**Kick-off: table tennis serving machine**

Club and home players who train alone need a machine that serves them balls. We make table tennis equipment and sell through sports shops. We want a tabletop server with a hand remote, 20,000 a year. It is a middle-priced product, so cost counts in every piece, but it must not feel like a toy.

**Play**
- Balls are 39.5 to 40.6 mm and 2.7 g. It holds 100 and serves 40 to 70 a minute.
- Ball speed is 5 to 20 m/s, with topspin, backspin, sidespin and mixtures.
- From the middle of the near end of a standard table (2,740 x 1,525 mm, net 152.5 mm) it reaches both far corners. Placement and speed change from ball to ball.
- Height and kind of spin change only between drills. The aim covers at least 5° down to 25° up.
- A jam should clear itself.

**Size and handling**
- At most 550 long, 320 wide and 400 mm high at any aim, and 2.5 kg with the remote but without balls.
- It stands free on the table and must not tip when empty.
- The player takes it apart without tools, into pieces no longer than 350 mm.
- The remote has a display, calls up ten stored drills and suits one hand: at most 170 x 55 mm.

**Supply and surroundings**
- It runs from our 12 V, 4 A adapter with its 5.5 x 2.5 mm barrel plug.
- Use is indoors, in sessions of an hour.
- It must meet the radio and interference rules for household goods.

**Making**
We have a toolroom, plastics and rubber presses, sheet-metal and woodworking shops, machining, welding, painting and assembly lines. Suppliers provide castings, extrusions, electronics, springs, motors and standard hardware.

---

**What the brief asks in numbers**

At 70 balls a minute each ball gets 0.86 s, in which the aim must swing to its new place. A ball at 20 m/s carries ½ x 0.0027 x 20² = 0.54 J. The player stands at the table's far end and can't nurse the feed, so the ball's way matters as much as the throwing.

**1. Store the balls low and push them up a column**

A hopper above the head would feed by gravity. But the hopper with its neck is 179 mm high and the barrel's axis lies 230 above the table, so its rim would stand at about 230 + 20 + 179 = 429 mm, over the 400 limit. I put the hopper on a low base, behind the head. A column in front lifts the balls in a queue, each new ball pushing the rest.

The hopper holds about 6.8 litres. At 55 % packing and 33.5 cm³ a ball that is 112 balls, and more when heaped. It is clear smoked polycarbonate (PC), so the player sees what is left.

The axis at 230 leaves 57 mm between a level ball's underside and the net for its drop.

**2. Stop the overhang from tipping it**

I estimate 0.35 kg for the head, 0.3 for the column, 0.05 for yoke and barrel, and 1.2 for base and empty hopper. About the front edge of the base's front feet, 91 mm ahead of the hopper's axis, the overhang gives 104 kg mm against 109, so a touch would tip the machine. So the column's toe stands on the table too, 192 ahead. Then it is about 41 against 238.

**3. One rotor feeds and lifts**

A separate lift would need a second motor. Instead, a four-pocket acetal rotor carries balls round on a 44 mm radius and pushes them into the column. Seventy balls a minute need 17.5 rpm; the worm gear motor gives 30 at full voltage. Its 0.5 N m makes 0.5 / 0.044 = 11 N at the ball. The queue weighs about 0.2 N, so nearly all of this is there for friction.

- Two springs on the rotor lean out 20° and sweep the hopper's throat, where balls would arch.
- A low wall under the arms peels each ball off into the exit, and a steel leaf stops the queue from rolling back.
- A ball that rides on an arm has its middle 10 mm above the exit cover, and rolls up its bevelled edge.
- The driver limits the current. A reflective sensor in the upper bend counts balls, and the rotor reverses briefly when none comes.

The ball's way is about 44 mm wide for a 40.6 mm ball, with side rails 43 apart in the column.

**4. Swing only the head**

Turning the whole machine would be simple, but head and column alone have 0.04 kg m² about the hopper's axis. The head about its own pan axis has 0.0037. So the balls pass through a clear yoke that turns 20° each way in two plastic bushes.

A 40° swing in 0.3 s needs 4 x 0.70 / 0.3² = 31 rad/s², or 0.12 N m. A micro servo gives 0.18 N m. Driving the yoke directly would leave 0.06 for friction, leads and balls. Gears of 17 and 60 teeth raise it to 0.64 N m, or about 0.55 after losses, but hold the yoke to 170° a second. To swing in 0.3 s it must then reach that speed within 0.065 s, which takes 46 rad/s², or 0.17 N m. The servo turns 141°.

The head's weight, 3.4 N about 94 mm ahead, loads the bushes, 51 apart, with 6.3 N each sideways.

**5. Set height and spin by hand**

Both change only between drills. A servo for height would have to hold 0.35 x 9.81 x 0.061 = 0.21 N m, more than the micro servo gives without gears, all the time.

- **Height:** the rear barrel pivots between the yoke's cheeks, from 10° down to 30° up, and a brass knob clamps it through a rubber washer. At a friction of 0.5 and a mean radius of 6 mm this takes 70 N. Finger-tight at 0.2 N m, an M4 thread gives about 250 N, part of which bends the cheek.
- **Spin:** the head turns 90° each way on the barrel, on two PTFE rings. Ball plungers click every 45°, and a pin stops it before the leads twist.

**6. Two wheels throw the ball**

One wheel against a fixed pad ties spin to speed. Two driven wheels set them apart: their mean speed throws and their difference spins.

- The wheels are 51 mm across with a gap of 37, which squeezes the smallest ball by 2.5 mm.
- At 9,500 rpm the rim runs at 25 m/s, which leaves room for slip at 20.
- The two silicone tyres alone store about 4.4 J at 20 m/s, eight times what a ball takes.
- The grip is about 30 N. Each motor reaches into its hollow hub, so its bush lies 5 mm from the wheel's middle and the 2.3 mm shaft sees 32 x 150 / (π x 2.3³) = 126 MPa. A motor beside the tyre would lie at least 8 mm away: 201 MPa.

The head is one moulding used twice, turned half a turn, with one motor in each half.

**7. Power, leads and remote**

Two wheel motors at 1 A, the feeder at 0.64 A and the servo's share of about 0.4 A make 3 A, or 36 W. The wheel motors are bought with suppression. A harness plugs into the base and branches behind the column. Two leads hang from there in free loops to the motors, with slack for pan, pitch and roll together. The rocker switch cuts all power.

The remote has a segment display, 13 key contacts and two AAA cells.

**Making**

At 20,000 a year, moulds pay for nearly every piece.
- **ABS:** base, bowl, column, top cover, head, motor caps, dial, remote shells and battery door. The column is split along its middle, so that the bends draw straight out.
- **PC:** hopper, exit cover, yoke and rear barrel.
- **Acetal and nylon:** rotor and pan sector in acetal; pinion and wheel hubs in nylon.
- **Silicone:** tyres cured on their hubs, and the keymat.
- **Turned:** brass thumb screws and pitch knob, PTFE rings.
- **Stamped, cut or coiled:** check spring, friction washers, stirring springs.
- **Made to our layout by an electronics supplier:** the two circuit boards.
- **Bought:** motors, servo, sensor, harness, bushes, plungers, display, switch, inlet and hardware.

**Assembly and service**

1. Fit gear motor, rotor, exit cover and springs to the bowl, and screw it into the base shell. Add inlet, switch and socket, then the bottom plate with its board.
2. Screw a motor into each head half, press on its wheel and fit its cap. Lay plungers, barrel and stop pin in one half and close the head.
3. Lay yoke, servo with top cover, sensor and harness in the left column half. Line up the dots on the gears and close the column with seven screws.
4. Slide the barrel's journals into the cheeks, and fit pivot screw and knob.
5. Drop the column into the base, tighten two thumb screws, plug in and twist on the hopper.

The head comes off with two plugs, the pivot screw and the knob.

**Check against the brief**

The design that follows still lacks the deeper muzzle called for here, and this holds up its release.

- **100 balls:** met, about 112 level.
- **40 to 70 a minute:** to be tested. The motor gives 30 rpm for the 17.5 needed, but a pocket may pass unfilled, and the feeder has to wait for the wheels.
- **5 to 20 m/s:** to be tested. The rim reaches 25.
- **Spins:** met, by 45° steps and wheel speeds.
- **Far corners:** met. They need 17.7° and there are 20. Close behind the net, though, the reach is only about 370 mm to each side.
- **Placement and speed, ball to ball:** placement met, with 0.3 s of the 0.86 for the full 40°. Speed is to be tested: the feeder waits while the wheels slow down, and if they only coasted, 70 a minute might not hold. So the drivers must brake them by shorting the motors, which isn't in the model yet and costs a transistor each and more heat in the pods. Tests must show whether they slow down within 0.86 s.
- **Height:** met, 10° down to 30° up.
- **Size:** met. At the worst aims it is about 485 long, 274 wide and 335 high.
- **Mass:** about 2.0 kg estimated, to be weighed.
- **Tipping:** met by the sum above.
- **Apart without tools:** met. The longest piece is the column with its head, 298 mm with the head tipped down.
- **Jams:** to be tested. Now and then a ball may be caught at the cover's edge, and reversing should free it. Dirty balls may still stall the queue when full pan and upward aim come together. The leaf holds that queue against reversing, so the controller must then swing the yoke to the middle and push again, a routine still to be added.
- **Remote:** met, 150 x 49 mm, with the drills stored in the base.
- **Adapter:** met in running, 3 A of 4. Starting is to be tested: with both wheels just under their 2 A cut-off it would be about 5 A. That is too much, so the controller must hold each wheel to 1.2 A while it speeds up, where so far it has only a ramp and cut-offs: 2 x 1.2 + 0.64 + 0.4 = 3.44 A, which leaves 0.56 for controller, sensor and radio. That takes longer, and tests must show whether the wheels still reach a faster ball's speed within 0.86 s.
- **Hour-long sessions, radio and interference:** to be tested. The motor pods are closed to the outside, so their heat comes first. If they run too hot, the motor caps need vents.
- **Cost:** not costed. Moulds, pieces and assembly must be priced before release.
- **Safe for fingers:** missed. A finger can reach the tyres through the muzzle, which calls for more than a warning: the muzzle must become a tube too deep for fingers, a child's too, to get there, and wider than 44 mm, since a ball at 5 m/s sinks 2 mm in the 100 mm from the wheels' middle to its end. Test probes must show whether the 65 mm left of the 550 suffice at that width. The head gets heavier to swing, so the sums for pan, pitch and tipping must be done again.

Two more points stay open. Wheel speed has no feedback, and each motor needs a speed sensor if tests show too much drift. The pan drive has no slip clutch, so the servo is a wear part; its life must be tested, and a clutch added if it wears too fast.

design.py (build123d, millimetres) builds the pieces and their assembly, and ends with product, the parts list, where each made piece names the folder of its shop programs. Its other words: bodies: what moves as one, the first standing still; joins: how the copies of a body hold; joints: a tree, each at 0 in the pose drawn; after: joints that move first; holds_by: the pair that keeps a setting, or hand, or load; loose: taken away before the rest moves; stops: copies that meet at the end of a range; couples: gears, screws, belts and cables; followers: pushed along until they touch; cables: drawn only; order: each copy with the way it comes from, and how far; show: about six seconds of the product at work; comes_out: pulls right out; beside: lies by the product; yearly: how many are made in a year; spec: the ratings, loads, sizes and flows of such a product; drives: what moves each axis; tools: tool points with their payload. Part 1 of 3:

FILE: design.py
import functools
import math

from build123d import *


# ---- Mouldings and screws
WALL = 2.5  # of base and hopper
THIN = 2.0  # wall of column, head and bowl
DRAFT = 1.0
RIB_DRAFT = 0.5
CORE_DRAFT = 0.8
SCREW_PILOT, SCREW_CLEAR, SCREW_BOSS, SCREW_WELL = 2.4, 3.2, 5.8, 6.0  # for 2.9 thread-forming screws
SMALL_PILOT, SMALL_CLEAR, SMALL_BOSS, SMALL_WELL = 1.8, 2.5, 4.6, 4.6  # for 2.2 thread-forming screws
BALL_D = 40  # ITTF ball, 39.5 to 40.6
CHANNEL = 44.4  # clear width of the ball's way

# ---- Base
BASE_R = 94.6
BASE_FRONT = -104.6
BASE_SIDE_ANGLE = 2.5
BASE_CORNER = 14
BASE_BOTTOM, BASE_STEP_Z, DECK = 4, 58, 72
BASE_STEP = 0.4
DECK_ROUND = 6.5
COLLAR_R, COLLAR_DRAFT, COLLAR_TOP, COLLAR_ROUND, COLLAR_BORE_R = 86, 4, 112, 7, 75.4
NOSE_HALF, NOSE_TOP, NOSE_ROOT, NOSE_ROUND = 38, 99, (71.5, -44.5), 1.5
THUMB_AT = (33, -92)
INSERT_HOLE, INSERT_L, INSERT_WALL = 6.4, 9.5, 2.7  # for an M5 heat-set insert, 7.1 over its knurls
PLUG_AT = (-63, 48)
PLUG_BODY, PLUG_SHOULDER, PLUG_GRIP, PLUG_TAIL, PLUG_RIBS = (14, 8.5, 20), 3.5, (8, 10), 8, 3
PLUG_CUT, PLUG_NOSE, SOCKET_RIM, SOCKET_DEEP = (8.4, 14.4), (11, 5, 7), 0.8, 10
PANEL_HALF, PANEL_Y, PANEL_TOP, PANEL_Z = 28, 96, 46, 26  # flat for inlet and switch
INLET_X, INLET_L, SWITCH_X, SWITCH_DEEP, SWITCH_TABS = -14, 14, 11, 12.5, 7
INLET_HOLE, SWITCH_CUT = 12.2, (19.2, 13)  # M12 barrel socket and 21 x 15 rocker
TOWER_RING, TOWER_ANGLES, TOWER_FRONT, TOWER_TOP = 86.4, (-10, 55, 125, 190), (76, -90), 50
PLATE_GAP, PLATE_RIM = 0.3, 5
PLATE_RIBS = [(0, -80, 170, 0), (0, 34, 165, 0), (38, -24, 100, 0), (-12, -5, 186, 90), (38, -10, 178, 90)]  # middle, length and direction
FEET_AT, FOOT_D = [(-58, -84), (58, -84), (-62, 46), (62, 46)], 16
BOARD_AT, BOARD_Z, BOARD_SIZE, BOARD_HOLES, BOARD_T = (-49, -24), 13, (56, 96), (48, 88), 1.6
POWER_HEADER, FEED_HEADER, HARNESS_HEADER = (4, 41), (22, 13), (0, -40)  # on the board
VENTS, VENT_PITCH, VENT_SIZE = 9, 7, (30, 2.5)

# ---- Hopper: radius and height of its outside, from the neck's foot to the rim
HOPPER_SEAT = 96
HOPPER_PROFILE = [(72.3, HOPPER_SEAT), (82, 154), (113.5, 172), (130, 199), (134.3, 266), (137, 275)]
HOPPER_ROUNDS, HOPPER_LIP = [7, 22, 20, 30], 3
LUG_ANGLES, LUG_SPAN, LUG_H, LUG_R, LUG_TURN, LUG_CATCH = (45, 135, 225, 315), 9, 2.4, 67.9, 15, 0.5  # bayonet

# ---- Feeder
FLOOR = 42
ORBIT = 44  # radius on which the balls go round
BOWL_R, BOWL_TOP, BOWL_FLANGE_R = 65, 101, 81.4
BOWL_SCREW_R, BOWL_SCREW_ANGLES = 78.6, (90, 205, 335)
EXIT_TURN, EXIT_END, EXIT_SECTOR = 60, -85, (234, 306)
EXIT_CENTRE = (-ORBIT, -2 * ORBIT * math.sin(math.radians(EXIT_TURN)))
ROOF = FLOOR + 44
COVER_SECTOR, COVER_R, COVER_SCREW_R, COVER_SCREW_ANGLES = (205, 325), 78, 73.5, (240, 300)
ROTOR_R, HUB_R, HUB_TOP, POCKETS, POCKET_R, POCKET_SWEEP = 62.5, 18.5, 90, 4, 21.5, 22
POCKET_LEAD = 4  # spare length, so that a ball has dropped home before the flank comes
FLANK = [(6, 60), (34, 60)]  # radius and sweep of the pushing flank's arcs
ARM_LOW, ARM_HIGH, ARM_GAP = 61, 78, 1  # a ball on an arm has its middle 10 above the exit cover, and rolls up over it
COVER_RAMP, COVER_LAND = 4, 0.6  # bevel of the cover's two edges
PEG_AT, PEG_LEAN, PEG_D, PEG_H = (12, 92), 20, 7.2, 8  # 0.2 over the stirring spring's bore
STIR_D, STIR_WIRE, STIR_L = 9.4, 1.2, 66  # the springs lean out and sweep the hopper's neck up to its throat, where the balls would arch
LEAF_AT, LEAF_T, LEAF_W, LEAF_TAIL, LEAF_FLAT, LEAF_L, LEAF_ANGLE, LEAF_BEND = (-1, -46), 0.15, 8, 5, 5, 20, 22, 1.5
GEARBOX, GEARBOX_END, GEARBOX_HOLES = (46, 32, 25), 14.5, (33, 18)  # 46 x 32 worm gear motor
FEED_SHAFT, FEED_FLAT, FEED_SHAFT_L, FEED_CAN, FEED_CAN_L = 6, 5.5, 14, 24.4, 31
GEARBOX_THREAD_L, FEED_THREAD_L, FEED_TAGS = 5, 8, 16

# ---- Column. In its halves X is the product's y, Y its z, and Z runs out to the side
COLUMN_FRONT, COLUMN_REAR, COLUMN_BACK = -197.6, -146, -143
COLUMN_HEEL, HEEL_TOP, HEEL_R = -105.3, 102, 36
TOE, TOE_TOP, COLUMN_ROUND = -192, 24, 2
THROAT, LIP = 166, 186.5
WINDOW_FRONT, WINDOW_LOW, WINDOW_HIGH = -217, 204.7, 255.5
TOP_FRONT, TOP_REAR, TOP_SHOULDER = (-222.5, 294), (-157.5, 298), 260
WAIST_HALF, WAIST_SPREAD, WINDOW_HALF, WINDOW_SPREAD, FLARE = 25, 0.09, 31, -0.04, (172, 208)
TOP_HALF = (24.6, 17.5)  # front, rear
SOLE_CHAMFER, SOLE_CREASE = 9.5, 37
GROOVE_FLOOR, GROOVE_TOP, GROOVE_HALF, GROOVE_LEAN = 23.5, (-181, 206), (19, 14.5), 15  # the V groove's ridge is the ball's side rail
GROOVE_FLARE, GROOVE_TILT = (22, 17), 8  # its width behind and before the ridge at its top, and the slant of that end
RISER, LOW_BEND, HIGH_BEND = -172, 73, 40  # the queue's middle line
RAIL_R, RAIL_T, RAIL_START = 41, 1.2, 6  # a rib carries the side rail on through the high bend
TRACK_V, TRACK_DEEP, TRACK_EDGE = 12, 1.1, 1.2  # V track on the high bend's outer wall: slope and depth of a flank, and the wall left at the seam
TRACK_START, TRACK_FULL, TRACK_END = 6.5, 14, 42  # degrees round the bend: it grows out of the wall, and ends short of the sensor
MOUTH_Z = FLOOR + CHANNEL / 2 - 0.2
SPIGOT_END, SPIGOT_HALF = -85.6, 24.2
EAR_HALF = 39
COLUMN_SCREWS = [(-161, 290), (-210, 268.5), (-208, 193.3), (-147.8, 201), (-191, 101), (-112, 95), (-173.5, 29.5)]
COLUMN_SCREW_SEAT = 13
NOTCH_W, LIP_NOTCHES, NECK_NOTCHES, TOE_NOTCHES, HEEL_NOTCHES = 3.6, (173, 178), range(173, 194, 5), range(188, 198, 3), range(192, 223, 6)
SPLICE_BLOCK, SPLICE_BAR = (20, 14), (26, 9)
LEAD_PLUG, MOTOR_PLUG, LEAD_PLUG_IN = (7.9, 2.6, 14), (5.4, 2.6, 14), 6  # 2.54 pitch plugs, 3-way and 2-way
LID_T, LID_SLOT, LID_HALF, LID_SLIDE = 1.8, (-213, -163.7), 14, 1.8
GROMMET_Z, GROMMET_HOLE, SPLICE_L, SPLICE_HEAD = 226, 12, 8, 6
SENSOR_ANGLE, SENSOR_R, SENSOR_BODY, SENSOR_LEADS, SENSOR_LEAD_L = 48, 66.4, (7, 10.2, 5.8), (5.5, 2.5), 3.5  # TCRT5000 reflective sensor

# ---- Aiming
PAN_Y, PITCH_Y, AXIS_Z = -208.5, -241, 230
PAN_RANGE, PITCH_RANGE, ROLL_RANGE = 20, (-10, 30), 90
PITCH = 6
YOKE_HALF, YOKE_INSIDE, YOKE_STEP, YOKE_END = 24, 22, 20.5, 24.5
FUNNEL_L, FUNNEL_SIDE, FUNNEL_LIP, FUNNEL_RAMP = 12, 0.3, -2, 12  # the yoke's sides flare toward the column by little more than their draft, since a flare adds to the ball's turn; floor and roof do so only behind the trunnions
CHEEK_IN, CHEEK_OUT, CHEEK_R = 26.8, 29, 9
CHEEK_LEAD, CHEEK_GROOVE = 0.6, 1  # lead-in for the friction washer, and the groove that takes the barrel's journal to its seat
TRUNNION_D, TRUNNION_CORE, SEAT_D, SEAT_FLATS = 7.8, 3, 7.4, 5.6
BUSH = (8, 10, 4, 15, 1)  # flanged plain bush 8 x 10 x 4: bore, outside, length, flange, its thickness
MODULE, PINION_TEETH, SECTOR_TEETH, SECTOR_CUT, BACKLASH = 0.8, 17, 60, 11, 0.12
GEAR_Z, GEAR_W = 258.8, 5
TIMING_DOT, TIMING_IN = 1.2, 2.3  # the gears' dots face each other when servo and yoke stand in the middle
SERVO_Y, SERVO_Z = PAN_Y + MODULE * (PINION_TEETH + SECTOR_TEETH) / 2, 275.4
SERVO_CASE, SERVO_UP, SERVO_AXIS, SERVO_EARS, SERVO_HOLES = (22.8, 12.2, 22.7), 6.8, 6.1, 32.3, (-19.2, 8.6)  # 13 g servo
SERVO_EAR_T, SERVO_COLLAR, SPLINE_D, SPLINE_L, SPLINE_TEETH = 2.5, 4, 4.8, 3, 21
PIVOT_CLEAR, EAR_R, EAR_OUT, EAR_SEAT = 4.2, 8, 26, 22.9
EAR_INSERT, EAR_FLANGE = (5.6, 4, 4), (8, 0.8)  # flanged M4 heat-set insert, 6.3 over its knurls: its hole, thread and length under the flange; the flange
JOURNAL_D, JOURNAL_L = 8.4, 1.5
PIVOT_WASHER = (12, 4.3, 1)  # ISO 7093 M4: bridges the cheek's groove and bears over the friction washer
WASHER_D, WASHER_HOLE, WASHER_T = 16, 8, 1  # bare rubber, stretched over the journal
KNURL_EASE = 0.6
KNOB = dict(d=11.5, head=9, neck_d=8, neck=10, thread=4, pitch=0.7, shank=8.2)
THUMB = dict(d=10, head=9, neck_d=8, neck=3, thread=5, pitch=0.8, shank=10)

# ---- Head. In its pieces X runs along the barrel from the pitch pivot, Y up, and Z out to the side
TUBE_START, TUBE_END, TUBE_R, TUBE_BORE_R, TUBE_DRAFT = 10, 39, 24, 21.7, 0.7
BELL_L, BELL = 2.5, 1  # lead-in of the barrel's mouth
SCOOP_TIP, SCOOP_W, SCOOP_BEVEL, SCOOP_PLAY = -6, 8, (7, 1.3), 0.5  # reaches back through a slot in the yoke's floor and picks up the ball at any pitch
FLANGE_X, FLANGE_R, FLANGE_LOW_R = (14.5, 17.4), 27.4, 24.9
RING_X, RING_W, RING_R, RING_BORE_R = (19.6, 33), 5, 25, 24.15
DETENT_X, DETENT_BALL, DETENT_DEEP, NOTCH_D, DETENTS = 28.6, 4, 0.7, 4.6, 8
PLUNGER, PLUNGER_COLLAR, PLUNGER_R = (5, 6), (5.6, 0.9), 24.2  # ball plunger with 1 of stroke, pressed in 0.1 in a notch
STOP_PIN_D, STOP_PIN_L, STOP_PIN_R = 3, 8, 25.3
HEAD_REAR, HEAD_COLLAR_END, HEAD_COLLAR_R, BARREL_R, MUZZLE, MUZZLE_R, BULGE_R = 12, 26, 30, 26.8, 94, 26.5, 29
WHEEL_X, WHEEL_Y = 61, 44
WHEEL_D, WHEEL_W, HUB_D = 51, 15, 40  # a gap of 37 grips the ball with about 30 N
HOUSING_R, HOUSING_HALF, HOUSING_ROUND = 28.5, 17.5, 3.5
FINS, FIN_T, FIN_TIP, FIN_HALF = (-25.5, -16, 16, 25.5), 1.4, 32, 31
REAR_LUG_TOP, REAR_LUG_HALF, REAR_LUG_R, REAR_SCREW = 44.5, 15.5, 9, (19.5, 35.5)
FRONT_LUG_TOP, FRONT_LUG_HALF, FRONT_SCREW = 31.5, 14, (90.2, 27.6)
HEAD_SCREW_SEAT = 9
POD_D, POD_END, CAP_END, CAP_WALL, POD_SCREW, POD_RIDGE, POD_BLEND, CAP_EAR, CAP_SEAT = 32, 43, 59, 1.6, 18.3, 7, 3, 8.5, 5
POD_VENT, POD_VENT_R = 5, 9.5  # the wheel draws air through the motor
MOTOR_FACE, MOTOR_D, MOTOR_L, MOTOR_BOSS, MOTOR_HOLES = 7, 27.7, 37.8, 10, 16  # 385 can motor; it reaches into the hub, so that its bush lies 5 from the wheel's middle
MOTOR_SHAFT, MOTOR_SHAFT_L, MOTOR_CAP, MOTOR_TAGS, MOTOR_TAG_L, MOTOR_THREAD_L = 2.3, 12, 5.5, 18.2, 5, 3.6
LEAD_Z, LEAD_D, LEAD_HOLE = 11.3, 2.6, 3
LEAD_STOP_D, LEAD_STOP_L, LEAD_STOP_AT = 4.6, 3, 10.7  # takes a pull on the lead
DIAL_T, DIAL_BORE_R, DIAL_SEAT_R, DIAL_SPIGOT = 1.5, 22.2, 23.6, 2.5
DIAL_RIM, DIAL_SUNK = 0.7, 0.3

# ---- Remote. X runs toward its display, and it lies on its back
REMOTE_AT, REMOTE_L, REMOTE_W, REMOTE_CORNER, REMOTE_H = (105, -215), 150, (43, 49), 7, 22
REMOTE_WALL, REMOTE_SEAM, REMOTE_BOARD_Z = 1.6, 12, 14
REMOTE_SCREWS = [(x, side * y) for x, y in ((68, 15), (-68, 13)) for side in (-1, 1)]
LCD_X, LCD_WINDOW, LCD_SIZE = 44, (33, 37), (36, 40)
LCD_LIFT, LCD_PINS = 1.8, 15
ROUND_KEYS = [(x, y, 9) for x in (15.5, -1) for y in (-14, 14)] + [(-1, 0, 12)]
ROCKER_KEYS, ROCKER_KEY, ROCKER_REACH = [(x, y) for x in (-24, -52.5) for y in (-11, 11)], (20, 10.5), 5.5
KEY_PROUD, KEY_GAP, MAT_T, MAT_SPAN, MAT_W = 1.5, 0.25, 1, (-65, 23.5), 37
WEB_W, WEB_T = 1.3, 0.55  # each key springs on this web with about 3 N
PILL_D, PILL_T, PILL_LIFT = 4, 0.5, 0.7  # carbon pills close the board's contacts
HOLDER_X, HOLDER, CELL_PITCH, CELL_D, CELL_L = -34.5, (52, 24.5, 12), 11.5, 10.3, 44.3  # two AAA cells
HOLDER_PIN, HOLDER_PIN_X, HOLDER_HOLE, HOLDER_PAD, HOLDER_SEAT_X = (0.9, 2.4), 24, 1.2, 2.4, 20
DOOR, DOOR_HOOK_W, DOOR_HOOK_H, DOOR_BARB = (59, 22.2), 10, 12.2, 0.8  # passes the cells but not their holder

# ---- Balls
HEAP, HEAP_FLOOR, HEAP_GRID, HEAP_SLOPE = 120, 116, 3, 0.2  # the balls in bowl and column, and those among the springs, are left out
HEAP_TOP = [(54, 51), (-60, 54), (30, -84), (96, 48), (-42, -12), (-30, 27), (-24, -51), (3, -63), (114, 0), (81, 15), (3, -114), (18, -18), (-9, -24)]
BALL_X, SHOT, SHOT_RISE = 30, 400, 2.5

LOW = (Align.CENTER, Align.CENTER, Align.MIN)
HIGH = (Align.CENTER, Align.CENTER, Align.MAX)
CUT = Mode.SUBTRACT


def sin(angle):
    return math.sin(math.radians(angle))


def cos(angle):
    return math.cos(math.radians(angle))


def tan(angle):
    return math.tan(math.radians(angle))


def polar(r, angle, about=(0, 0)):
    return about[0] + r * cos(angle), about[1] + r * sin(angle)


def level(z):
    return Plane.XY.offset(z)


def under(z):
    """The plane at z seen from below: its y is the piece's -y."""
    return Plane((0, 0, z), x_dir=(1, 0, 0), z_dir=(0, 0, -1))


class Post(BasePartObject):
    """A round post or hole along z: d across at z0, and narrower by its draft at z1."""

    def __init__(self, d, z0, z1, draft=RIB_DRAFT, mode=Mode.ADD):
        plane, length = (level if z1 > z0 else under)(z0), abs(z1 - z0)
        solid = Solid.make_cone(d / 2, d / 2 - length * tan(draft), length, plane) if draft else Solid.make_cylinder(d / 2, length, plane)
        super().__init__(solid, mode=mode)


class Blade(BasePartObject):
    """A rib or slot along z: long x wide at z0, and smaller by its draft at z1."""

    def __init__(self, long, wide, z0, z1, draft=RIB_DRAFT, turn=0, mode=Mode.ADD):
        less, length = abs(z1 - z0) * tan(draft), abs(z1 - z0)
        way = 1 if z1 > z0 else -1
        plane = Plane((-long / 2, way * wide / 2, z0), x_dir=(1, 0, 0), z_dir=(0, -way, 0))
        solid = Solid.make_wedge(long, length, wide, less, less, long - less, wide - less, plane)
        super().__init__(solid, rotation=(0, 0, turn), mode=mode)


class Slab(BasePartObject):
    """A plan extruded from z0 to z1, and smaller by its draft at z1."""

    def __init__(self, plan, z0, z1, draft=RIB_DRAFT, mode=Mode.ADD):
        plane = (level if z1 > z0 else under)(z0)
        prisms = [Solid.extrude(face.moved(Pos(0, 0, z0)), (0, 0, z1 - z0)) for face in plan.faces()]
        solids = [prism.draft([face for face in prism.faces() if abs(face.normal_at().Z) < 0.5], plane, draft) if draft else prism for prism in prisms]
        super().__init__(Part(solids), mode=mode)


class Span(BaseSketchObject):
    """A rectangle between two corners."""

    def __init__(self, x0, y0, x1, y1, mode=Mode.ADD):
        x0, x1, y0, y1 = *sorted((x0, x1)), *sorted((y0, y1))
        super().__init__(Face(Wire.make_polygon([(x0, y0), (x1, y0), (x1, y1), (x0, y1)])), mode=mode)


class Fan(BaseSketchObject):
    """The part of a ring from radius r0 to r1 that lies between two angles."""

    def __init__(self, r0, r1, a0, a1, about=(0, 0), mode=Mode.ADD):
        outer, inner = ([polar(r, a, about) for a in (a0, (a0 + a1) / 2, a1)] for r in (r1, r0))
        rim = [Edge.make_line(inner[0], outer[0]), Edge.make_three_point_arc(*outer), Edge.make_line(outer[2], inner[2])]
        super().__init__(Face(Wire(rim + [Edge.make_three_point_arc(*inner[::-1])] if r0 else rim)), mode=mode)


def corner(sketch, point):
    return sketch.vertices().sort_by_distance((*point, 0))[0]


# ================================================================ Base

TOWERS = [polar(TOWER_RING, a) for a in TOWER_ANGLES] + [(side * TOWER_FRONT[0], TOWER_FRONT[1]) for side in (-1, 1)]
THUMBS = [(side * THUMB_AT[0], THUMB_AT[1]) for side in (-1, 1)]
BOWL_SCREWS = [polar(BOWL_SCREW_R, a) for a in BOWL_SCREW_ANGLES]
COVER_SCREWS = [polar(COVER_SCREW_R, a) for a in COVER_SCREW_ANGLES]
BOARD_SCREWS = [(BOARD_AT[0] + i * BOARD_HOLES[0] / 2, BOARD_AT[1] + k * BOARD_HOLES[1] / 2) for i in (-1, 1) for k in (-1, 1)]
HOOK_Y, HOOK_T, HOOK_HALF = -99.2, 2, 27  # ribs of the column's spigot behind the front wall


def base_plan(inset):
    r, front = BASE_R - inset, BASE_FRONT + inset
    touch, half = polar(r, -BASE_SIDE_ANGLE), r / cos(BASE_SIDE_ANGLE) + front * tan(BASE_SIDE_ANGLE)
    with BuildSketch() as plan:
        with BuildLine():
            ThreePointArc(touch, (0, r), (-touch[0], touch[1]))
            Polyline((-touch[0], touch[1]), (-half, front), (half, front), touch)
        make_face()
        fillet(plan.vertices().group_by(Axis.Y)[0], BASE_CORNER - inset)
    return plan.sketch


@functools.cache
def base_body(inset):
    """The base as one solid; with an inset, the room inside it."""
    with BuildPart() as nose:
        with BuildSketch(level(BASE_BOTTOM)) as plan:
            Polygon((-NOSE_HALF + inset / 2, BASE_FRONT + inset), (NOSE_HALF - inset / 2, BASE_FRONT + inset), (NOSE_ROOT[0] - inset * 1.15, NOSE_ROOT[1]), (inset * 1.15 - NOSE_ROOT[0], NOSE_ROOT[1]), align=None)
            fillet(plan.vertices().group_by(Axis.Y)[0], 5 - inset)
        extrude(amount=NOSE_TOP - inset - BASE_BOTTOM, taper=DRAFT)
        if inset < NOSE_ROUND:
            fillet(nose.edges().group_by(Axis.Z)[-1].filter_by(lambda edge: edge.center().Y < NOSE_ROOT[1] - 5), NOSE_ROUND - inset)
    with BuildPart() as body:
        with BuildSketch(level(BASE_BOTTOM)):
            add(base_plan(inset))
        extrude(amount=DECK - inset - BASE_BOTTOM, taper=DRAFT)
        fillet(body.edges().group_by(Axis.Z)[-1], DECK_ROUND - inset)
        with BuildSketch(Plane.XZ) as collar:
            foot, top = DECK - 6, COLLAR_TOP - inset
            radius = lambda z: COLLAR_R - inset - (z - DECK) * tan(COLLAR_DRAFT)
            Polygon((0, foot), (radius(foot), foot), (radius(top), top), (0, top), align=None)
            fillet(corner(collar, (radius(top), top)), COLLAR_ROUND - inset)
        revolve(axis=Axis.Z)
        add(nose.part)
        with Locations((0, PANEL_Y - inset - 10)):  # flat for inlet and switch
            Blade(2 * (PANEL_HALF - inset), 20, BASE_BOTTOM, PANEL_TOP - inset, DRAFT)
    return body.part


def base_openings(reach):
    """The cut-outs for plug socket, inlet and switch, from inside the wall to reach outside it."""
    with BuildPart() as front:
        with BuildSketch(Plane.XZ.offset(-BASE_FRONT - 4)):
            with Locations(PLUG_AT):
                Rectangle(*PLUG_CUT)
        extrude(amount=4 + reach)
    with BuildPart() as rear:
        with BuildSketch(Plane.XZ.offset(4 - PANEL_Y)):
            with Locations((INLET_X, PANEL_Z)):
                Circle(INLET_HOLE / 2)
            with Locations((SWITCH_X, PANEL_Z)):
                Rectangle(*SWITCH_CUT)
        extrude(amount=-4 - reach)
    return front.part, rear.part


def make_base_shell():
    outside, room, openings = base_body(0), base_body(WALL), base_openings(2)
    with BuildPart() as inside:
        with Locations(*TOWERS):  # bosses for the bottom plate
            Post(SCREW_BOSS - 0.2, TOWER_TOP, DECK, -RIB_DRAFT)
        with Locations(*THUMBS):
            Post(INSERT_HOLE + 2 * INSERT_WALL, NOSE_TOP - INSERT_L - 2, NOSE_TOP, -RIB_DRAFT)
        for angle in BOWL_SCREW_ANGLES:  # bosses for the bowl, tied to the collar
            with Locations(polar(BOWL_SCREW_R, angle)):
                Post(SCREW_BOSS - 0.2, HOPPER_SEAT, COLLAR_TOP, -RIB_DRAFT)
            with Locations(polar(BOWL_SCREW_R + 3.5, angle)):
                Blade(4, 2.4, HOPPER_SEAT, COLLAR_TOP, -RIB_DRAFT, angle)
        add(base_body(WALL / 2), mode=Mode.INTERSECT)
    with BuildPart() as shell:
        add(outside)
        with BuildSketch(level(BASE_BOTTOM)):
            add(base_plan(-BASE_STEP))
        extrude(amount=BASE_STEP_Z - BASE_BOTTOM, taper=DRAFT)
        add(room, mode=CUT)
        add(inside.part)
        Post(2 * COLLAR_BORE_R, COLLAR_TOP - 4, COLLAR_TOP + 1, -DRAFT, CUT)
        with BuildSketch(Plane.XZ.offset(-SPIGOT_END - 0.3)):  # pocket for the column's spigot
            half, low = SPIGOT_HALF + 0.3, FLOOR - THIN - 0.6
            Polygon((-half, low), (half, low), (half + 0.6, NOSE_TOP + 1), (-half - 0.6, NOSE_TOP + 1), align=None)
        extrude(amount=25, mode=CUT)
        with Locations((0, HOOK_Y + 0.6)):
            Blade(2 * HOOK_HALF + 0.8, HOOK_T + 2, NOSE_TOP - WALL - 0.5, NOSE_TOP + 1, -DRAFT, mode=CUT)
        with Locations(*THUMBS):
            Post(INSERT_HOLE, NOSE_TOP, NOSE_TOP - INSERT_L - 3, 0, CUT)
        with Locations(*TOWERS):
            Post(SCREW_PILOT, TOWER_TOP, TOWER_TOP + 12.5, mode=CUT)
        with Locations(*BOWL_SCREWS):
            Post(SCREW_PILOT, HOPPER_SEAT, HOPPER_SEAT + 11, mode=CUT)
        add(openings, mode=CUT)
    return shell.part


def plate_plan(inset):
    edge = WALL + PLATE_GAP + inset
    with BuildSketch() as plan:
        add(base_plan(edge))
        Span(edge - PANEL_HALF, 0, PANEL_HALF - edge, PANEL_Y - edge)
    return plan.sketch


def make_bottom_plate():
    top = BASE_BOTTOM + WALL
    with BuildPart() as plate:
        with BuildSketch(level(BASE_BOTTOM)):
            add(plate_plan(0))
        extrude(amount=WALL + PLATE_RIM, taper=DRAFT)
        with BuildSketch(under(top + PLATE_RIM)):
            add(mirror(plate_plan(1.8), Plane.XZ, mode=Mode.PRIVATE))
        extrude(amount=PLATE_RIM, taper=DRAFT, mode=CUT)
        for x, y, long, turn in PLATE_RIBS:
            with Locations((x, y)):
                Blade(long, 1.6, top - 1, top + 3, turn=turn)
        with Locations(*TOWERS):
            Post(SCREW_WELL + 3.7, top - 1, TOWER_TOP)
            Post(SCREW_WELL, TOWER_TOP - THIN, BASE_BOTTOM, -RIB_DRAFT, CUT)
            Post(SCREW_CLEAR, TOWER_TOP - THIN, TOWER_TOP, 0, CUT)
        with Locations(*BOARD_SCREWS):
            Post(SMALL_BOSS + 0.6, top - 1, BOARD_Z)
            Post(SMALL_PILOT, BOARD_Z, top, mode=CUT)
        with BuildSketch(level(BASE_BOTTOM)):  # vents under the board
            with Locations(BOARD_AT):
                with GridLocations(0, VENT_PITCH, 1, VENTS):
                    SlotOverall(*VENT_SIZE)
        extrude(amount=WALL, mode=CUT)
    return plate.part


# ================================================================ Hopper and feeder


def hopper_line(inset):
    with BuildLine() as line:
        FilletPolyline(*HOPPER_PROFILE, radius=HOPPER_ROUNDS)
    return line.wire().offset_2d(inset, side=Side.LEFT, closed=False) if inset else line.wire()


def hopper_body(inset):
    """The hopper filled solid; with an inset, the room inside it."""
    rim = hopper_line(inset)
    low, high = sorted((rim @ 0, rim @ 1), key=lambda p: p.Y)
    with BuildPart() as body:
        with BuildSketch(Plane.XZ):
            with BuildLine():
                add(rim)
                if inset:
                    Polyline(low, (low.X - 0.2, low.Y - 1), (0, low.Y - 1), (0, high.Y), high)
                else:
                    Polyline(low, (0, low.Y), (0, high.Y), high)
            make_face()
        revolve(axis=Axis.Z)
    return body.part


def make_hopper():
    outside, room = hopper_body(0), hopper_body(WALL)
    with BuildPart() as hopper:
        add(outside)
        Post(2 * HOPPER_PROFILE[-1][0] + 0.2, HOPPER_PROFILE[-1][1], HOPPER_PROFILE[-1][1] - HOPPER_LIP, DRAFT)
        add(room, mode=CUT)
        fillet(hopper.edges().group_by(Axis.Z)[-1], 0.8)
        with BuildSketch(level(HOPPER_SEAT)):  # bayonet lugs
            for angle in LUG_ANGLES:
                Fan(LUG_R, HOPPER_PROFILE[0][0] - 1, angle - LUG_SPAN / 2, angle + LUG_SPAN / 2)
        extrude(amount=LUG_H)
    return hopper.part


def exit_plan(more):
    """The ball's way out of the bowl, seen from above."""
    half = CHANNEL / 2 - 0.2 + more
    with BuildSketch() as plan:
        Fan(ORBIT - half, ORBIT + half, 0, EXIT_TURN - 4, EXIT_CENTRE)
        Span(-half, EXIT_END - (0 if more else 2), half, EXIT_CENTRE[1])
    return plan.sketch


def stripper_plan():
    """The wall that peels the balls off the rotor."""
    r = ORBIT + CHANNEL / 2 - 0.2
    with BuildSketch() as plan:
        Fan(r, r + THIN, 11, EXIT_TURN, EXIT_CENTRE)
        Circle(BOWL_R + 0.8, mode=Mode.INTERSECT)
    return plan.sketch


@functools.cache
def bowl_body(more):
    """The room in the bowl and its exit; with more, that much larger all round."""
    top = BOWL_TOP + 2
    way = exit_plan(more)
    with BuildPart() as body:
        Post(2 * (BOWL_R + more), FLOOR - more, top, -RIB_DRAFT)
        Slab(way, FLOOR - more, top, -RIB_DRAFT)
    return body.part


GEARBOX_SCREWS = [(GEARBOX[0] / 2 - GEARBOX_END + i * GEARBOX_HOLES[0] / 2, k * GEARBOX_HOLES[1] / 2) for i in (-1, 1) for k in (-1, 1)]
EXIT_FACE = Plane((0, EXIT_END, ROOF), z_dir=(0, -cos(RIB_DRAFT), -sin(RIB_DRAFT)))
TAB_LOW, TAB_R = HOPPER_SEAT + LUG_H + 0.1, 69.5


def bayonet_windows():
    with BuildSketch() as windows:
        for angle in LUG_ANGLES:
            Fan(BOWL_R + 1.2, TAB_R + 0.3, angle - LUG_SPAN / 2 - 1, angle + LUG_SPAN / 2 + 0.2)
    return windows.sketch


def make_feed_bowl():
    outside, room, windows, stripper = bowl_body(THIN), bowl_body(0), bayonet_windows(), stripper_plan()
    with BuildPart() as flange:
        Post(2 * BOWL_FLANGE_R, HOPPER_SEAT - WALL, HOPPER_SEAT, 0)
        with BuildSketch(level(HOPPER_SEAT - WALL)):
            add(windows)
        extrude(amount=WALL, mode=CUT)
        with Locations(*BOWL_SCREWS):
            Post(SCREW_CLEAR, HOPPER_SEAT - WALL, HOPPER_SEAT, 0, CUT)
    with BuildPart() as bowl:
        add(outside)
        split(bisect_by=level(HOPPER_SEAT), keep=Keep.BOTTOM)
        add(flange.part)
        Post(2 * (BOWL_R + THIN + 0.48), HOPPER_SEAT - 1, BOWL_TOP)
        with BuildSketch(level(TAB_LOW)):  # bayonet tabs, each with a stop
            for angle in LUG_ANGLES:
                Fan(BOWL_R + 1.2, TAB_R, angle - LUG_SPAN / 2 - 0.7, angle + LUG_SPAN / 2 + 1.7)
        extrude(amount=BOWL_TOP - TAB_LOW)
        with BuildSketch(level(HOPPER_SEAT - 1)):
            for angle in LUG_ANGLES:
                Fan(BOWL_R + 1.2, TAB_R, angle + LUG_SPAN / 2 + 0.2, angle + LUG_SPAN / 2 + 1.7)
        extrude(amount=TAB_LOW - HOPPER_SEAT + 1)
        with BuildSketch(level(HOPPER_SEAT - WALL)):  # two ramps that the lugs click over
            for angle in LUG_ANGLES[::2]:
                crest, foot, tip = angle - LUG_SPAN / 2 - 1.2, BOWL_R + 1.2, LUG_R + LUG_CATCH
                Polygon(polar(foot, crest - 3), polar(tip, crest - 0.25), polar(tip, crest + 0.25), polar(foot, crest + 3), align=None)
        extrude(amount=BOWL_TOP - HOPPER_SEAT + WALL)
        with BuildSketch(level(ROOF)):  # the rim steps down for the exit cover
            Fan(0, 2 * BOWL_FLANGE_R, *EXIT_SECTOR)
        extrude(amount=BOWL_TOP, taper=-RIB_DRAFT, mode=CUT)
        with BuildSketch(level(ROOF - THIN)):
            Fan(BOWL_R + 1, COVER_R, EXIT_SECTOR[0] + 1, EXIT_SECTOR[1] - 1)
        extrude(amount=THIN)
        with Locations(*COVER_SCREWS):
            Post(SCREW_BOSS, ROOF - 1, ROOF - 10)
            Post(SCREW_PILOT, ROOF, ROOF - 10, mode=CUT)
        add(room, mode=CUT)
        split(bisect_by=EXIT_FACE, keep=Keep.BOTTOM)
        Slab(stripper, FLOOR - 1, ARM_LOW - ARM_GAP)
        Post(11, FLOOR - THIN, FLOOR, 0, CUT)  # clears the gearbox's bush
        with Locations(*GEARBOX_SCREWS):
            Post(3.4, FLOOR - THIN, FLOOR, 0, CUT)
    return bowl.part


def make_exit_cover():
    way = exit_plan(THIN)
    with BuildPart() as cover:
        with BuildSketch(level(ROOF)):
            Fan(HUB_R + 1.2, BOWL_R - 0.2, *COVER_SECTOR)
            Fan(BOWL_R - 5, COVER_R, EXIT_SECTOR[0] + 0.6, EXIT_SECTOR[1] - 0.6)
            add(way)
        extrude(amount=THIN)
        for angle, side in zip(COVER_SECTOR, (1, -1)):  # ramps that lift the riding balls, whichever way the rotor turns
            with BuildSketch(Plane((0, 0, ROOF), x_dir=(*polar(side, angle + 90), 0), z_dir=(*polar(side, angle), 0))):
                Polygon((-COVER_RAMP, 2 * COVER_LAND - THIN), (COVER_RAMP, THIN), (-COVER_RAMP, THIN), align=None)
            extrude(amount=side * BOWL_R, mode=CUT)
        with Locations(LEAF_AT):
            Post(SMALL_BOSS + 0.4, ROOF + 1, ROOF + 7.5, DRAFT)
            Post(SMALL_PILOT, ROOF + 7.5, ROOF, mode=CUT)
            with Locations((-LEAF_W / 2 - 0.8, 0), (LEAF_W / 2 + 0.8, 0)):  # ribs that clock the check spring
                Blade(1.4, 8, ROOF + 1, ROOF - 1)
        with Locations(*COVER_SCREWS):
            Post(SCREW_CLEAR, ROOF, ROOF + THIN, 0, CUT)
    return cover.part


def make_check_spring():
    """Flat along x, with its tongue bent up; it hangs upside down under the exit cover."""
    centre = (LEAF_FLAT, LEAF_T + LEAF_BEND)
    outer, inner = (polar(r, LEAF_ANGLE - 90, centre) for r in (LEAF_BEND + LEAF_T, LEAF_BEND))
    with BuildPart() as leaf:
        with BuildSketch(Plane.XZ):
            Span(-LEAF_TAIL, 0, LEAF_FLAT, LEAF_T)
            Fan(LEAF_BEND, LEAF_BEND + LEAF_T, -90, LEAF_ANGLE - 90, centre)
            Polygon(outer, polar(LEAF_L, LEAF_ANGLE, outer), polar(LEAF_L, LEAF_ANGLE, inner), inner, align=None)
        extrude(amount=LEAF_W / 2, both=True)
        Post(SMALL_CLEAR, 0, LEAF_T, 0, CUT)
    return leaf.part


def star_plan(inset=0):
    """The rotor's arms. They turn anticlockwise; each pushing flank curves back, so that it pushes the ball within 22 degrees of its way."""
    seat, r, facing = (ORBIT + 0.5, 0), POCKET_R + inset, 90 - POCKET_SWEEP
    ahead, at = (seat[0], POCKET_LEAD), polar(-r, facing, seat)
    lead = polar(r, 40, ahead)
    with BuildSketch() as pocket:
        with BuildLine():
            ThreePointArc(lead, polar(r, 90, ahead), polar(r, 180, ahead))
            Line(polar(r, 180, ahead), polar(r, 180, seat))
            ThreePointArc(polar(r, 180, seat), polar(r, 210, seat), at)
            for radius, sweep in FLANK:
                centre = polar(inset - radius, facing, at)
                start, crest, at = (polar(radius - inset, facing - k * sweep / 2, centre) for k in range(3))
                ThreePointArc(start, crest, at)
                facing -= sweep
            Polyline(at, (2 * ORBIT, at[1]), (2 * ORBIT, lead[1]), lead)
        make_face()
    with BuildSketch() as star:
        Circle(ROTOR_R - inset)
        with PolarLocations(0, POCKETS):
            add(pocket.sketch, mode=CUT)
        fillet(star.vertices().filter_by(lambda v: math.hypot(v.X, v.Y) > ROTOR_R - inset - 0.1), 2.5 - inset)
    return star.sketch


PEGS = [Rot(0, 0, turn) * Location((PEG_AT[0], 0, PEG_AT[1]), (0, PEG_LEAN, 0)) for turn in (0, 180)]
FEED_SHAFT_TOP = FLOOR - THIN + FEED_SHAFT_L


def make_feed_rotor():
    star, hollow = star_plan(), star_plan(1.8)
    with BuildPart() as rotor:
        Post(2 * HUB_R, ARM_LOW, HUB_TOP, DRAFT)
        fillet(rotor.edges().group_by(Axis.Z)[-1], 3)
        Slab(star, ARM_LOW, ARM_HIGH, DRAFT)
        Slab(hollow, ARM_LOW, ARM_HIGH - THIN, DRAFT, CUT)
        Post(2 * HUB_R, ARM_HIGH - 1, FLOOR + 3)
        with Locations(*PEGS):
            Post(STIR_D - 0.6, 0, -8, -DRAFT)
            Post(PEG_D, 0, PEG_H - 1, 0)
            Post(PEG_D, PEG_H - 1, PEG_H, 30)
            with Locations(Location((0, 0, PEG_H / 2), (0, 90, 0))):  # cored from the side
                Blade(PEG_H + 2, 2.6, STIR_D / 2, -1.2, DRAFT, mode=CUT)
        Post(2 * (HUB_R - 1.7), FLOOR + 3, HUB_TOP - WALL, DRAFT, CUT)
        Post(11, HUB_TOP - 1, FLOOR + 1.5)
        with BuildSketch(level(FLOOR + 1.5)):  # D bore for the 6 mm shaft
            Circle(FEED_SHAFT / 2 + 0.03)
            Span(FEED_FLAT - FEED_SHAFT / 2 + 0.03, -4, 5, 4, mode=CUT)
        extrude(amount=FEED_SHAFT_TOP - FLOOR - 1.5, mode=CUT)
        Post(FEED_SHAFT + 0.8, FLOOR + 1.5, FLOOR + 1.9, 45, CUT)
        Post(SCREW_CLEAR, FEED_SHAFT_TOP, FEED_SHAFT_TOP + THIN, 0, CUT)
        Post(6.2, FEED_SHAFT_TOP + THIN, HUB_TOP, -RIB_DRAFT, CUT)
    return rotor.part


def tube(d, wall, length):
    with BuildPart() as ring:
        Cylinder(d / 2, length, align=LOW)
        Cylinder(d / 2 - wall, length, align=LOW, mode=CUT)
    return ring.part


def make_stirring_spring():
    return tube(STIR_D, STIR_WIRE, STIR_L)


# ================================================================ Column

LOW_CENTRE = (RISER + LOW_BEND, MOUTH_Z + LOW_BEND)
HIGH_CENTRE = (RISER - HIGH_BEND, AXIS_Z - HIGH_BEND)
BEND_WALL_R = HIGH_BEND + CHANNEL / 2
TOP_SLOPE = math.degrees(math.atan2(TOP_REAR[1] - TOP_FRONT[1], TOP_REAR[0] - TOP_FRONT[0]))
DEEP_SCREWS = [COLUMN_SCREWS[3], COLUMN_SCREWS[5]]
COLUMN_SPIGOTS = [at for at in COLUMN_SCREWS if at not in DEEP_SCREWS]
SENSOR_AT = polar(SENSOR_R, SENSOR_ANGLE, HIGH_CENTRE)


def top_height(y):
    """The height of the top cover's upper face."""
    return TOP_FRONT[1] + (y - TOP_FRONT[0]) * tan(TOP_SLOPE)


def waist_half(y):
    return WAIST_HALF + (y - COLUMN_FRONT) * WAIST_SPREAD


def side_half(y, z):
    """Half the column's width: its side twists from the waist, wide at the rear, to the window, wide at the front."""
    t = min(max((z - FLARE[0]) / (FLARE[1] - FLARE[0]), 0), 1)
    return waist_half(y) + (WINDOW_HALF + (y - WINDOW_FRONT) * WINDOW_SPREAD - waist_half(y)) * t * t * (3 - 2 * t)


def facet_half(y, z):
    """Half the column's width where it leans in toward the top cover."""
    top = TOP_HALF[0] + (TOP_HALF[1] - TOP_HALF[0]) * (y - TOP_FRONT[0]) / (TOP_REAR[0] - TOP_FRONT[0])
    return top + (side_half(y, TOP_SHOULDER) - top) * (top_height(y) - z) / (top_height(y) - TOP_SHOULDER + 2)


def sole_half(y, z):
    return waist_half(y) - SOLE_CHAMFER * (1 - z / SOLE_CREASE)


def side_loft(half, heights, inset, other):
    """The solid between a side surface and the plane Z = other."""
    front, rear = TOP_FRONT[0] - 8, SPIGOT_END - 8
    return Solid.make_loft([Wire.make_polygon([(front, z, other), (rear, z, other), (rear, z, half(rear, z) - inset), (front, z, half(front, z) - inset)]) for z in heights])


def groove(inset):
    """The V groove that follows the queue up each side."""
    rows = [(polar(LOW_BEND, a, LOW_CENTRE), a, 2 * [GROOVE_HALF[1] + (GROOVE_HALF[0] - GROOVE_HALF[1]) * (a - 180) / 90]) for a in (263.5 + 2 * inset, 250, 236, 222, 208, 194, 180)]
    rows += [((RISER, z), 180, 2 * [GROOVE_HALF[1]]) for z in (154, 170)]
    rows += [((RISER - 2, 186), 180, (GROOVE_HALF[1] + 2, GROOVE_HALF[1])), ((GROOVE_TOP[0] - 0.5 * inset, GROOVE_TOP[1] + inset), 180 + GROOVE_TILT, GROOVE_FLARE)]
    wires = []
    for at, angle, halves in rows:
        rims = [(*polar(1.4 * side * half, angle, at), GROOVE_FLOOR - inset + 1.4 * (side_half(*polar(side * half, angle, at)) - GROOVE_FLOOR)) for side, half in zip((-1, 1), halves)]
        lean = {0: 1, len(rows) - 1: -1}.get(len(wires), 0) * tan(GROOVE_LEAN)  # its ends slope up to the side
        section = [(*at, GROOVE_FLOOR - inset), rims[0], (*rims[0][:2], 40), (*rims[1][:2], 40), rims[1]]
        wires.append(Wire.make_polygon([(*polar(lean * (z - 33), angle + 90, (y, high)), z) for y, high, z in section]))
    return Solid.make_loft(wires)


@functools.cache
def column_side(inset):
    """All that lies within the column's sculpted side, or that much below it."""
    with BuildPart() as side:
        add(side_loft(side_half, range(-8, 310, 12), inset, -6))
        add(side_loft(facet_half, (TOP_SHOULDER - 15, TOP_REAR[1] + 10), inset, 60), mode=CUT)
        add(side_loft(sole_half, (-12, SOLE_CREASE + 12), inset, 60), mode=CUT)
        add(groove(inset), mode=CUT)
    return side.part


def column_outline(inset=0):
    heel = COLUMN_HEEL + HEEL_TOP * tan(DRAFT)
    drop = (0, -LID_T)
    with BuildSketch() as outline:
        with BuildLine():
            Polyline((COLUMN_REAR + HEEL_R, HEEL_TOP), (heel, HEEL_TOP), (COLUMN_HEEL, 0), (TOE, 0), (COLUMN_FRONT, TOE_TOP), (COLUMN_FRONT, THROAT))
            TangentArc((COLUMN_FRONT, THROAT), (WINDOW_FRONT, LIP), tangent=(0, 1))
            Polyline((WINDOW_FRONT, LIP), (WINDOW_FRONT, WINDOW_HIGH), Vector(TOP_FRONT) + drop, Vector(TOP_REAR) + drop, (COLUMN_BACK, TOP_SHOULDER), (COLUMN_BACK, WINDOW_LOW - 8), (COLUMN_REAR, THROAT), (COLUMN_REAR, HEEL_TOP + HEEL_R))
            RadiusArc((COLUMN_REAR, HEEL_TOP + HEEL_R), (COLUMN_REAR + HEEL_R, HEEL_TOP), -HEEL_R)
        make_face()
        fillet([corner(outline, p) for p in ((COLUMN_BACK, TOP_SHOULDER), (COLUMN_BACK, WINDOW_LOW - 8), (COLUMN_REAR, THROAT))], 40)
        if inset:
            offset(amount=-inset, kind=Kind.INTERSECTION)
    return outline.sketch


def channel_plan(more):
    half = CHANNEL / 2 + more
    with BuildSketch() as band:
        Span(LOW_CENTRE[0], MOUTH_Z - half, SPIGOT_END + 5, MOUTH_Z + half)
        Fan(LOW_BEND - half, LOW_BEND + half, 180, 270, LOW_CENTRE)
        Span(RISER - half, LOW_CENTRE[1], RISER + half, HIGH_CENTRE[1])
        Fan(HIGH_BEND - half, HIGH_BEND + half, 0, 90, HIGH_CENTRE)
    return band.sketch


SWEEP = PAN_Y + YOKE_HALF * sin(PAN_RANGE + 2) + 0.5  # how far back the yoke's sides swing


def window_plan():
    with BuildSketch() as window:
        Span(WINDOW_FRONT - 10, WINDOW_LOW, SWEEP + 1, WINDOW_HIGH)
    return window.sketch


def column_rooms():
    """The hollows of a half, seen from the parting: ball channel with drive space, toe, heel and lip."""
    inner, way, walled = column_outline(THIN), channel_plan(0), channel_plan(THIN - 0.2)
    top, _, _, neck, toe, heel, _ = COLUMN_SCREWS
    with BuildSketch() as notches:  # where the channel's walls run into the outer walls, only fins guide the ball
        for angle in TOE_NOTCHES:
            Fan(LOW_BEND, 2 * LOW_BEND, angle, angle + 2.1, LOW_CENTRE)
        for angle in HEEL_NOTCHES:
            Fan(HEEL_R, LOW_BEND, angle, angle + 4.2, LOW_CENTRE)
        for z in LIP_NOTCHES:
            Span(WINDOW_FRONT, z, RISER, z + NOTCH_W)
        for z in NECK_NOTCHES:
            Span(RISER, z, COLUMN_BACK, z + NOTCH_W)
        add(inner, mode=Mode.INTERSECT)
    with BuildSketch() as beside:
        add(inner)
        add(walled, mode=CUT)
        Fan(BEND_WALL_R + TRACK_EDGE, BEND_WALL_R + THIN, TRACK_START, TRACK_END, HIGH_CENTRE)  # keeps the wall even behind the V track
        Span(WINDOW_FRONT, toe[1] - 2.8, RISER, LIP_NOTCHES[-1] + NOTCH_W + 1.4, mode=CUT)
        Span(RISER, LOW_CENTRE[1], COLUMN_BACK, neck[1] + 3.6, mode=CUT)
        Fan(HEEL_R, LOW_BEND, 180, HEEL_NOTCHES[-1] + 5.6, LOW_CENTRE, mode=CUT)
        Span(WINDOW_FRONT - 1, WINDOW_LOW - 3, SWEEP, WINDOW_HIGH + 2.8, mode=CUT)  # shelves for the pan bushes
        Polygon((top[0] - 2.4, top[1]), (top[0], top[1] - 2.6), (top[0] + 8, top[1] - 1), (top[0] + 8, top[1] + 8), (top[0] - 2.4, top[1] + 8), align=None, mode=CUT)  # webs that tie the bosses to the walls
        Span(heel[0] - 2.2, heel[1], heel[0] + 2.2, heel[1] + 8, mode=CUT)
        Span(heel[0] - 2.9, heel[1] - 8, heel[0] + 1.2, heel[1], mode=CUT)
    with BuildSketch() as rooms:
        add(way)
        Span(COLUMN_HEEL - THIN + 1, 0, 0, HEEL_TOP, mode=CUT)
        add(beside.sketch)
        add(notches.sketch)
    return [face for face in rooms.faces() if face.area > 20]


def column_openings():
    """The mouth, the slot for the top cover's hooks and the harness's hole."""
    with BuildPart() as openings:
        with BuildSketch():
            Span(COLUMN_HEEL - 4, MOUTH_Z - CHANNEL / 2, SPIGOT_END + 5, MOUTH_Z + CHANNEL / 2)
        extrude(amount=SPIGOT_HALF - THIN, taper=RIB_DRAFT)
        with BuildSketch():
            Span(LID_SLOT[0], TOP_FRONT[1] - 6, LID_SLOT[1], TOP_REAR[1] + 1)
        extrude(amount=LID_HALF + 0.2, taper=RIB_DRAFT)
        with Locations(Location((COLUMN_BACK - 1, GROMMET_Z, 0), (0, 90, 0))):
            Cylinder(GROMMET_HOLE / 2, 6)
    return openings.part


def sensor_seat():
    """The ball sensor's pocket, and the window through which it looks into the channel."""
    deep, wide, thick = SENSOR_BODY
    with BuildPart() as seat:
        with Locations(Location(SENSOR_AT, SENSOR_ANGLE)):
            Blade(deep + 0.3, wide + 0.3, -0.5, thick / 2 + 0.05, DRAFT)
            with Locations((-deep / 2, 0)):
                Blade(4, wide - 2, -0.5, thick / 2 - 0.7, DRAFT)
    return seat.part

@functools.cache
def column_shell():
    """What both halves share."""
    outline, rooms, window, openings = column_outline(), column_rooms(), window_plan(), column_openings()
    outside, inside, seat = column_side(0), column_side(THIN), sensor_seat()
    with BuildPart() as hollow:
        for room in rooms:
            Slab(room, 0, 36, CORE_DRAFT)
        Slab(window, 0, 36)
        add(inside, mode=Mode.INTERSECT)
    with BuildPart() as shell:
        Slab(outline, 0, 36)
        add(outside, mode=Mode.INTERSECT)
        walls = shell.faces().filter_by(lambda face: face.geom_type != GeomType.BSPLINE and abs(face.normal_at().Z) < 0.05)
        rims = walls.edges().filter_by(lambda edge: edge.bounding_box().min.Z > 5)
        fillet(rims.filter_by(lambda edge: edge.center().X < TOE and SOLE_CREASE < edge.center().Y < LIP), COLUMN_ROUND)
        fillet(rims.filter_by(lambda edge: edge.center().X > TOP_REAR[0] and edge.center().Y > HEEL_TOP - 1), COLUMN_ROUND)
        with BuildSketch():  # spigot that drops into the base
            Span(COLUMN_HEEL - 1, FLOOR - THIN - 0.2, SPIGOT_END, HEEL_TOP)
        extrude(amount=SPIGOT_HALF, taper=RIB_DRAFT)
        with Locations((HOOK_Y, NOSE_TOP - 13)):
            Blade(HOOK_T + 0.1, 27, SPIGOT_HALF - 1, HOOK_HALF)
        with BuildSketch():  # ear under the thumb screw
            Span(COLUMN_HEEL + 1, NOSE_TOP - 0.25, SPIGOT_END, HEEL_TOP)
        extrude(amount=EAR_HALF, taper=RIB_DRAFT)
        with BuildSketch(Plane.XZ.offset(-HEEL_TOP - 1)):
            with Locations(THUMB_AT[::-1]):
                Circle(2.7)
                Polygon((-2.7, 0), (2.7, 0), (3, 10), (-3, 10), align=None)
        extrude(amount=5, mode=CUT)
        add(hollow.part, mode=CUT)
        with BuildSketch():
            Span(COLUMN_HEEL + 2, MOUTH_Z + CHANNEL / 2 + THIN, SPIGOT_END - THIN, NOSE_TOP)
        extrude(amount=SPIGOT_HALF - THIN, taper=RIB_DRAFT, mode=CUT)
        add(openings, mode=CUT)
        with Locations(Location((PAN_Y, AXIS_Z, 0), (90, 0, 0))):  # seats of the pan bushes
            Cylinder(BUSH[1] / 2, WINDOW_HIGH - WINDOW_LOW + 8, mode=CUT)
        add(seat, mode=CUT)
    return shell.part


def ball_track():
    """One flank of the V that centres the pushing ball, so that the ball ahead doesn't wedge under the turned yoke's roof."""
    crest, back = BEND_WALL_R - TRACK_DEEP, BEND_WALL_R + TRACK_EDGE / 2
    lead_in = [(crest, TRACK_FULL), (back, TRACK_FULL), (back, TRACK_START), (BEND_WALL_R, TRACK_START)]
    with BuildSketch() as plan:
        Fan(crest, back, TRACK_FULL, TRACK_END, HIGH_CENTRE)
        Polygon(*[polar(r, angle, HIGH_CENTRE) for r, angle in reversed(lead_in)], align=None)
    with BuildPart() as track:
        Slab(plan.sketch, 0, 36, -RIB_DRAFT)
        with Locations(HIGH_CENTRE):
            Post(2 * BEND_WALL_R, 0, CHANNEL / 2, TRACK_V, CUT)
    return track.part


def column_bosses(wells):
    seat, track = sensor_seat(), ball_track()
    with BuildSketch() as rail:
        Fan(RAIL_R - RAIL_T / 2, RAIL_R + RAIL_T / 2, RAIL_START, math.degrees(math.acos((SWEEP - HIGH_CENTRE[0]) / RAIL_R)), HIGH_CENTRE)
    with BuildPart() as bosses:
        Slab(rail.sketch, GROOVE_FLOOR - THIN + 0.1, 36, -RIB_DRAFT)
        add(track)
        with Locations(*COLUMN_SCREWS):
            Post(SCREW_BOSS + 0.4, 0, 36, -RIB_DRAFT)
            if wells:
                Post(SCREW_WELL + 2.2, COLUMN_SCREW_SEAT - THIN, 36, -RIB_DRAFT)
        with Locations(polar(SENSOR_R + 1.7, SENSOR_ANGLE, HIGH_CENTRE)):  # rib that the ball sensor lies in
            Blade(9.6, 1.8, 0, 36, -RIB_DRAFT, SENSOR_ANGLE)
        add(seat, mode=CUT)
        with Locations((SERVO_Y - 3, SERVO_Z + 3.5)):  # rib that bears on the servo's side and takes the pinion's thrust
            Blade(1.6, 18, SERVO_CASE[1] / 2 + 0.05, 36, -RIB_DRAFT)
        add(column_side(THIN / 2), mode=Mode.INTERSECT)
    return bosses.part


def make_column_left():
    shell, bosses = column_shell(), column_bosses(False)
    with BuildPart() as half:
        add(shell)
        add(bosses)
        for y, z in COLUMN_SPIGOTS:
            with Locations((y, z)):
                Post(4.2, 0.5, -1.2, 5)  # spigot that locates the other half
                Post(SCREW_PILOT + 0.1, -2, min(facet_half(y, z) - 2.5, sole_half(y, z) - 2.5, 21), mode=CUT)
        for y, z in DEEP_SCREWS:
            with Locations((y, z)):  # a stepped core reaches down to the side wall
                Post(SCREW_CLEAR + 0.2, 0, 5, mode=CUT)
                Post(SCREW_PILOT + 0.1, 5, min(side_half(y, z) - 3, 28), mode=CUT)
        with Locations(*COLUMN_SCREWS[1:3]):
            Post(4, 23, 36, -RIB_DRAFT, CUT)
    return half.part


def make_column_right():
    shell, bosses = column_shell(), column_bosses(True)
    with BuildPart() as half:
        add(shell)
        add(bosses)
        with Locations(*COLUMN_SCREWS):
            Post(SCREW_WELL - 0.2, COLUMN_SCREW_SEAT, 36, -RIB_DRAFT, CUT)
            Post(SCREW_CLEAR + 0.2, 0, COLUMN_SCREW_SEAT, mode=CUT)
        with Locations(*COLUMN_SPIGOTS):
            Post(4.35, 0, 1.5, 5, CUT)
        mirror(about=Plane.XY, mode=Mode.REPLACE)
    return half.part


SERVO_SCREWS = [(0, SERVO_Y + y) for y in SERVO_HOLES]


def make_top_cover():
    face = Plane((0, TOP_FRONT[0], TOP_FRONT[1] - LID_T), x_dir=(1, 0, 0), z_dir=(0, -sin(TOP_SLOPE), cos(TOP_SLOPE)))
    long = (TOP_REAR[0] - TOP_FRONT[0]) / cos(TOP_SLOPE)
    front, rear = (half + 0.3 for half in TOP_HALF)
    start, end, foot = LID_SLOT[0] - TOP_FRONT[0] + 0.3, LID_SLOT[1] - LID_SLIDE - TOP_FRONT[0] - 9, THIN + 1.7
    with BuildPart() as cover:
        with BuildSketch(face):
            Polygon((-front, 0), (front, 0), (rear, long), (-rear, long), align=None)
        extrude(amount=LID_T, taper=10)
        with BuildSketch(Plane(face.from_local_coords((0, start)), x_dir=(1, 0, 0), z_dir=-face.y_dir)):  # hooks that the column's halves close over
            Polygon((LID_HALF - 1.7, 0.5), (LID_HALF - 1.5, -foot), (LID_HALF + 2, -foot), (LID_HALF + 2, -THIN - 0.25), (LID_HALF, -THIN - 0.2), (LID_HALF, 0.5), align=None)
            mirror(about=Plane.YZ)
        extrude(amount=start - end)
        with BuildSketch(level(top_height(LID_SLOT[1]) - 1)):  # the right half's slot wedges this rib forward, and keeps the pinion in mesh
            back = LID_SLOT[1] - 0.15
            Polygon((-1, back - 1.4), (-1, back), (-8, back), (-12, back - 1), (-12, back - 2.2), (-8, back - 1.4), align=None)
        extrude(amount=1 - LID_T - THIN, taper=RIB_DRAFT)
        for x, y in SERVO_SCREWS:  # posts for the servo
            with Locations((x, y)):
                Post(SMALL_BOSS - 0.2, SERVO_Z, top_height(y) - 1, -RIB_DRAFT)
                Post(SMALL_PILOT, SERVO_Z, SERVO_Z + 10, mode=CUT)
    return cover.part


# ================================================================ Pan and pitch

REACH = PAN_Y - PITCH_Y  # from the pan axis to the pitch axis
YOKE_TOP = YOKE_INSIDE + THIN + 0.2
TRUNNION_TOP = GEAR_Z + GEAR_W - AXIS_Z


def yoke_core(end):
    """The passage through the yoke from its narrowest place on, which steps out for the barrel's ears and widens to the front."""
    grow = lambda x: x * tan(RIB_DRAFT)
    step = YOKE_STEP + THIN
    with BuildPart() as core:
        with Locations(Rot(0, 90, 0)):
            Blade(2 * YOKE_INSIDE, 2 * YOKE_INSIDE, FUNNEL_L, end, -RIB_DRAFT)
            Blade(2 * (YOKE_INSIDE + grow(step - FUNNEL_L)), 2 * (CHEEK_IN - grow(REACH - step)), step, end, -RIB_DRAFT)
            Blade(3 * YOKE_TOP, 2 * (CHEEK_IN - grow(REACH - YOKE_END)), YOKE_END, end, -RIB_DRAFT)
    return core.part


def yoke_funnel(start):
    """The flared mouth behind the passage."""
    with BuildPart() as funnel:
        for x in (start, FUNNEL_LIP, FUNNEL_L):
            side, roof = FUNNEL_SIDE * (1 - x / FUNNEL_L), (FUNNEL_L - x) * tan(RIB_DRAFT) + max(FUNNEL_LIP - x, 0) * tan(FUNNEL_RAMP)
            with BuildSketch(Plane.YZ.offset(x)):
                Rectangle(2 * (YOKE_INSIDE + side), 2 * (YOKE_INSIDE + roof))
        loft(ruled=True)
    return funnel.part
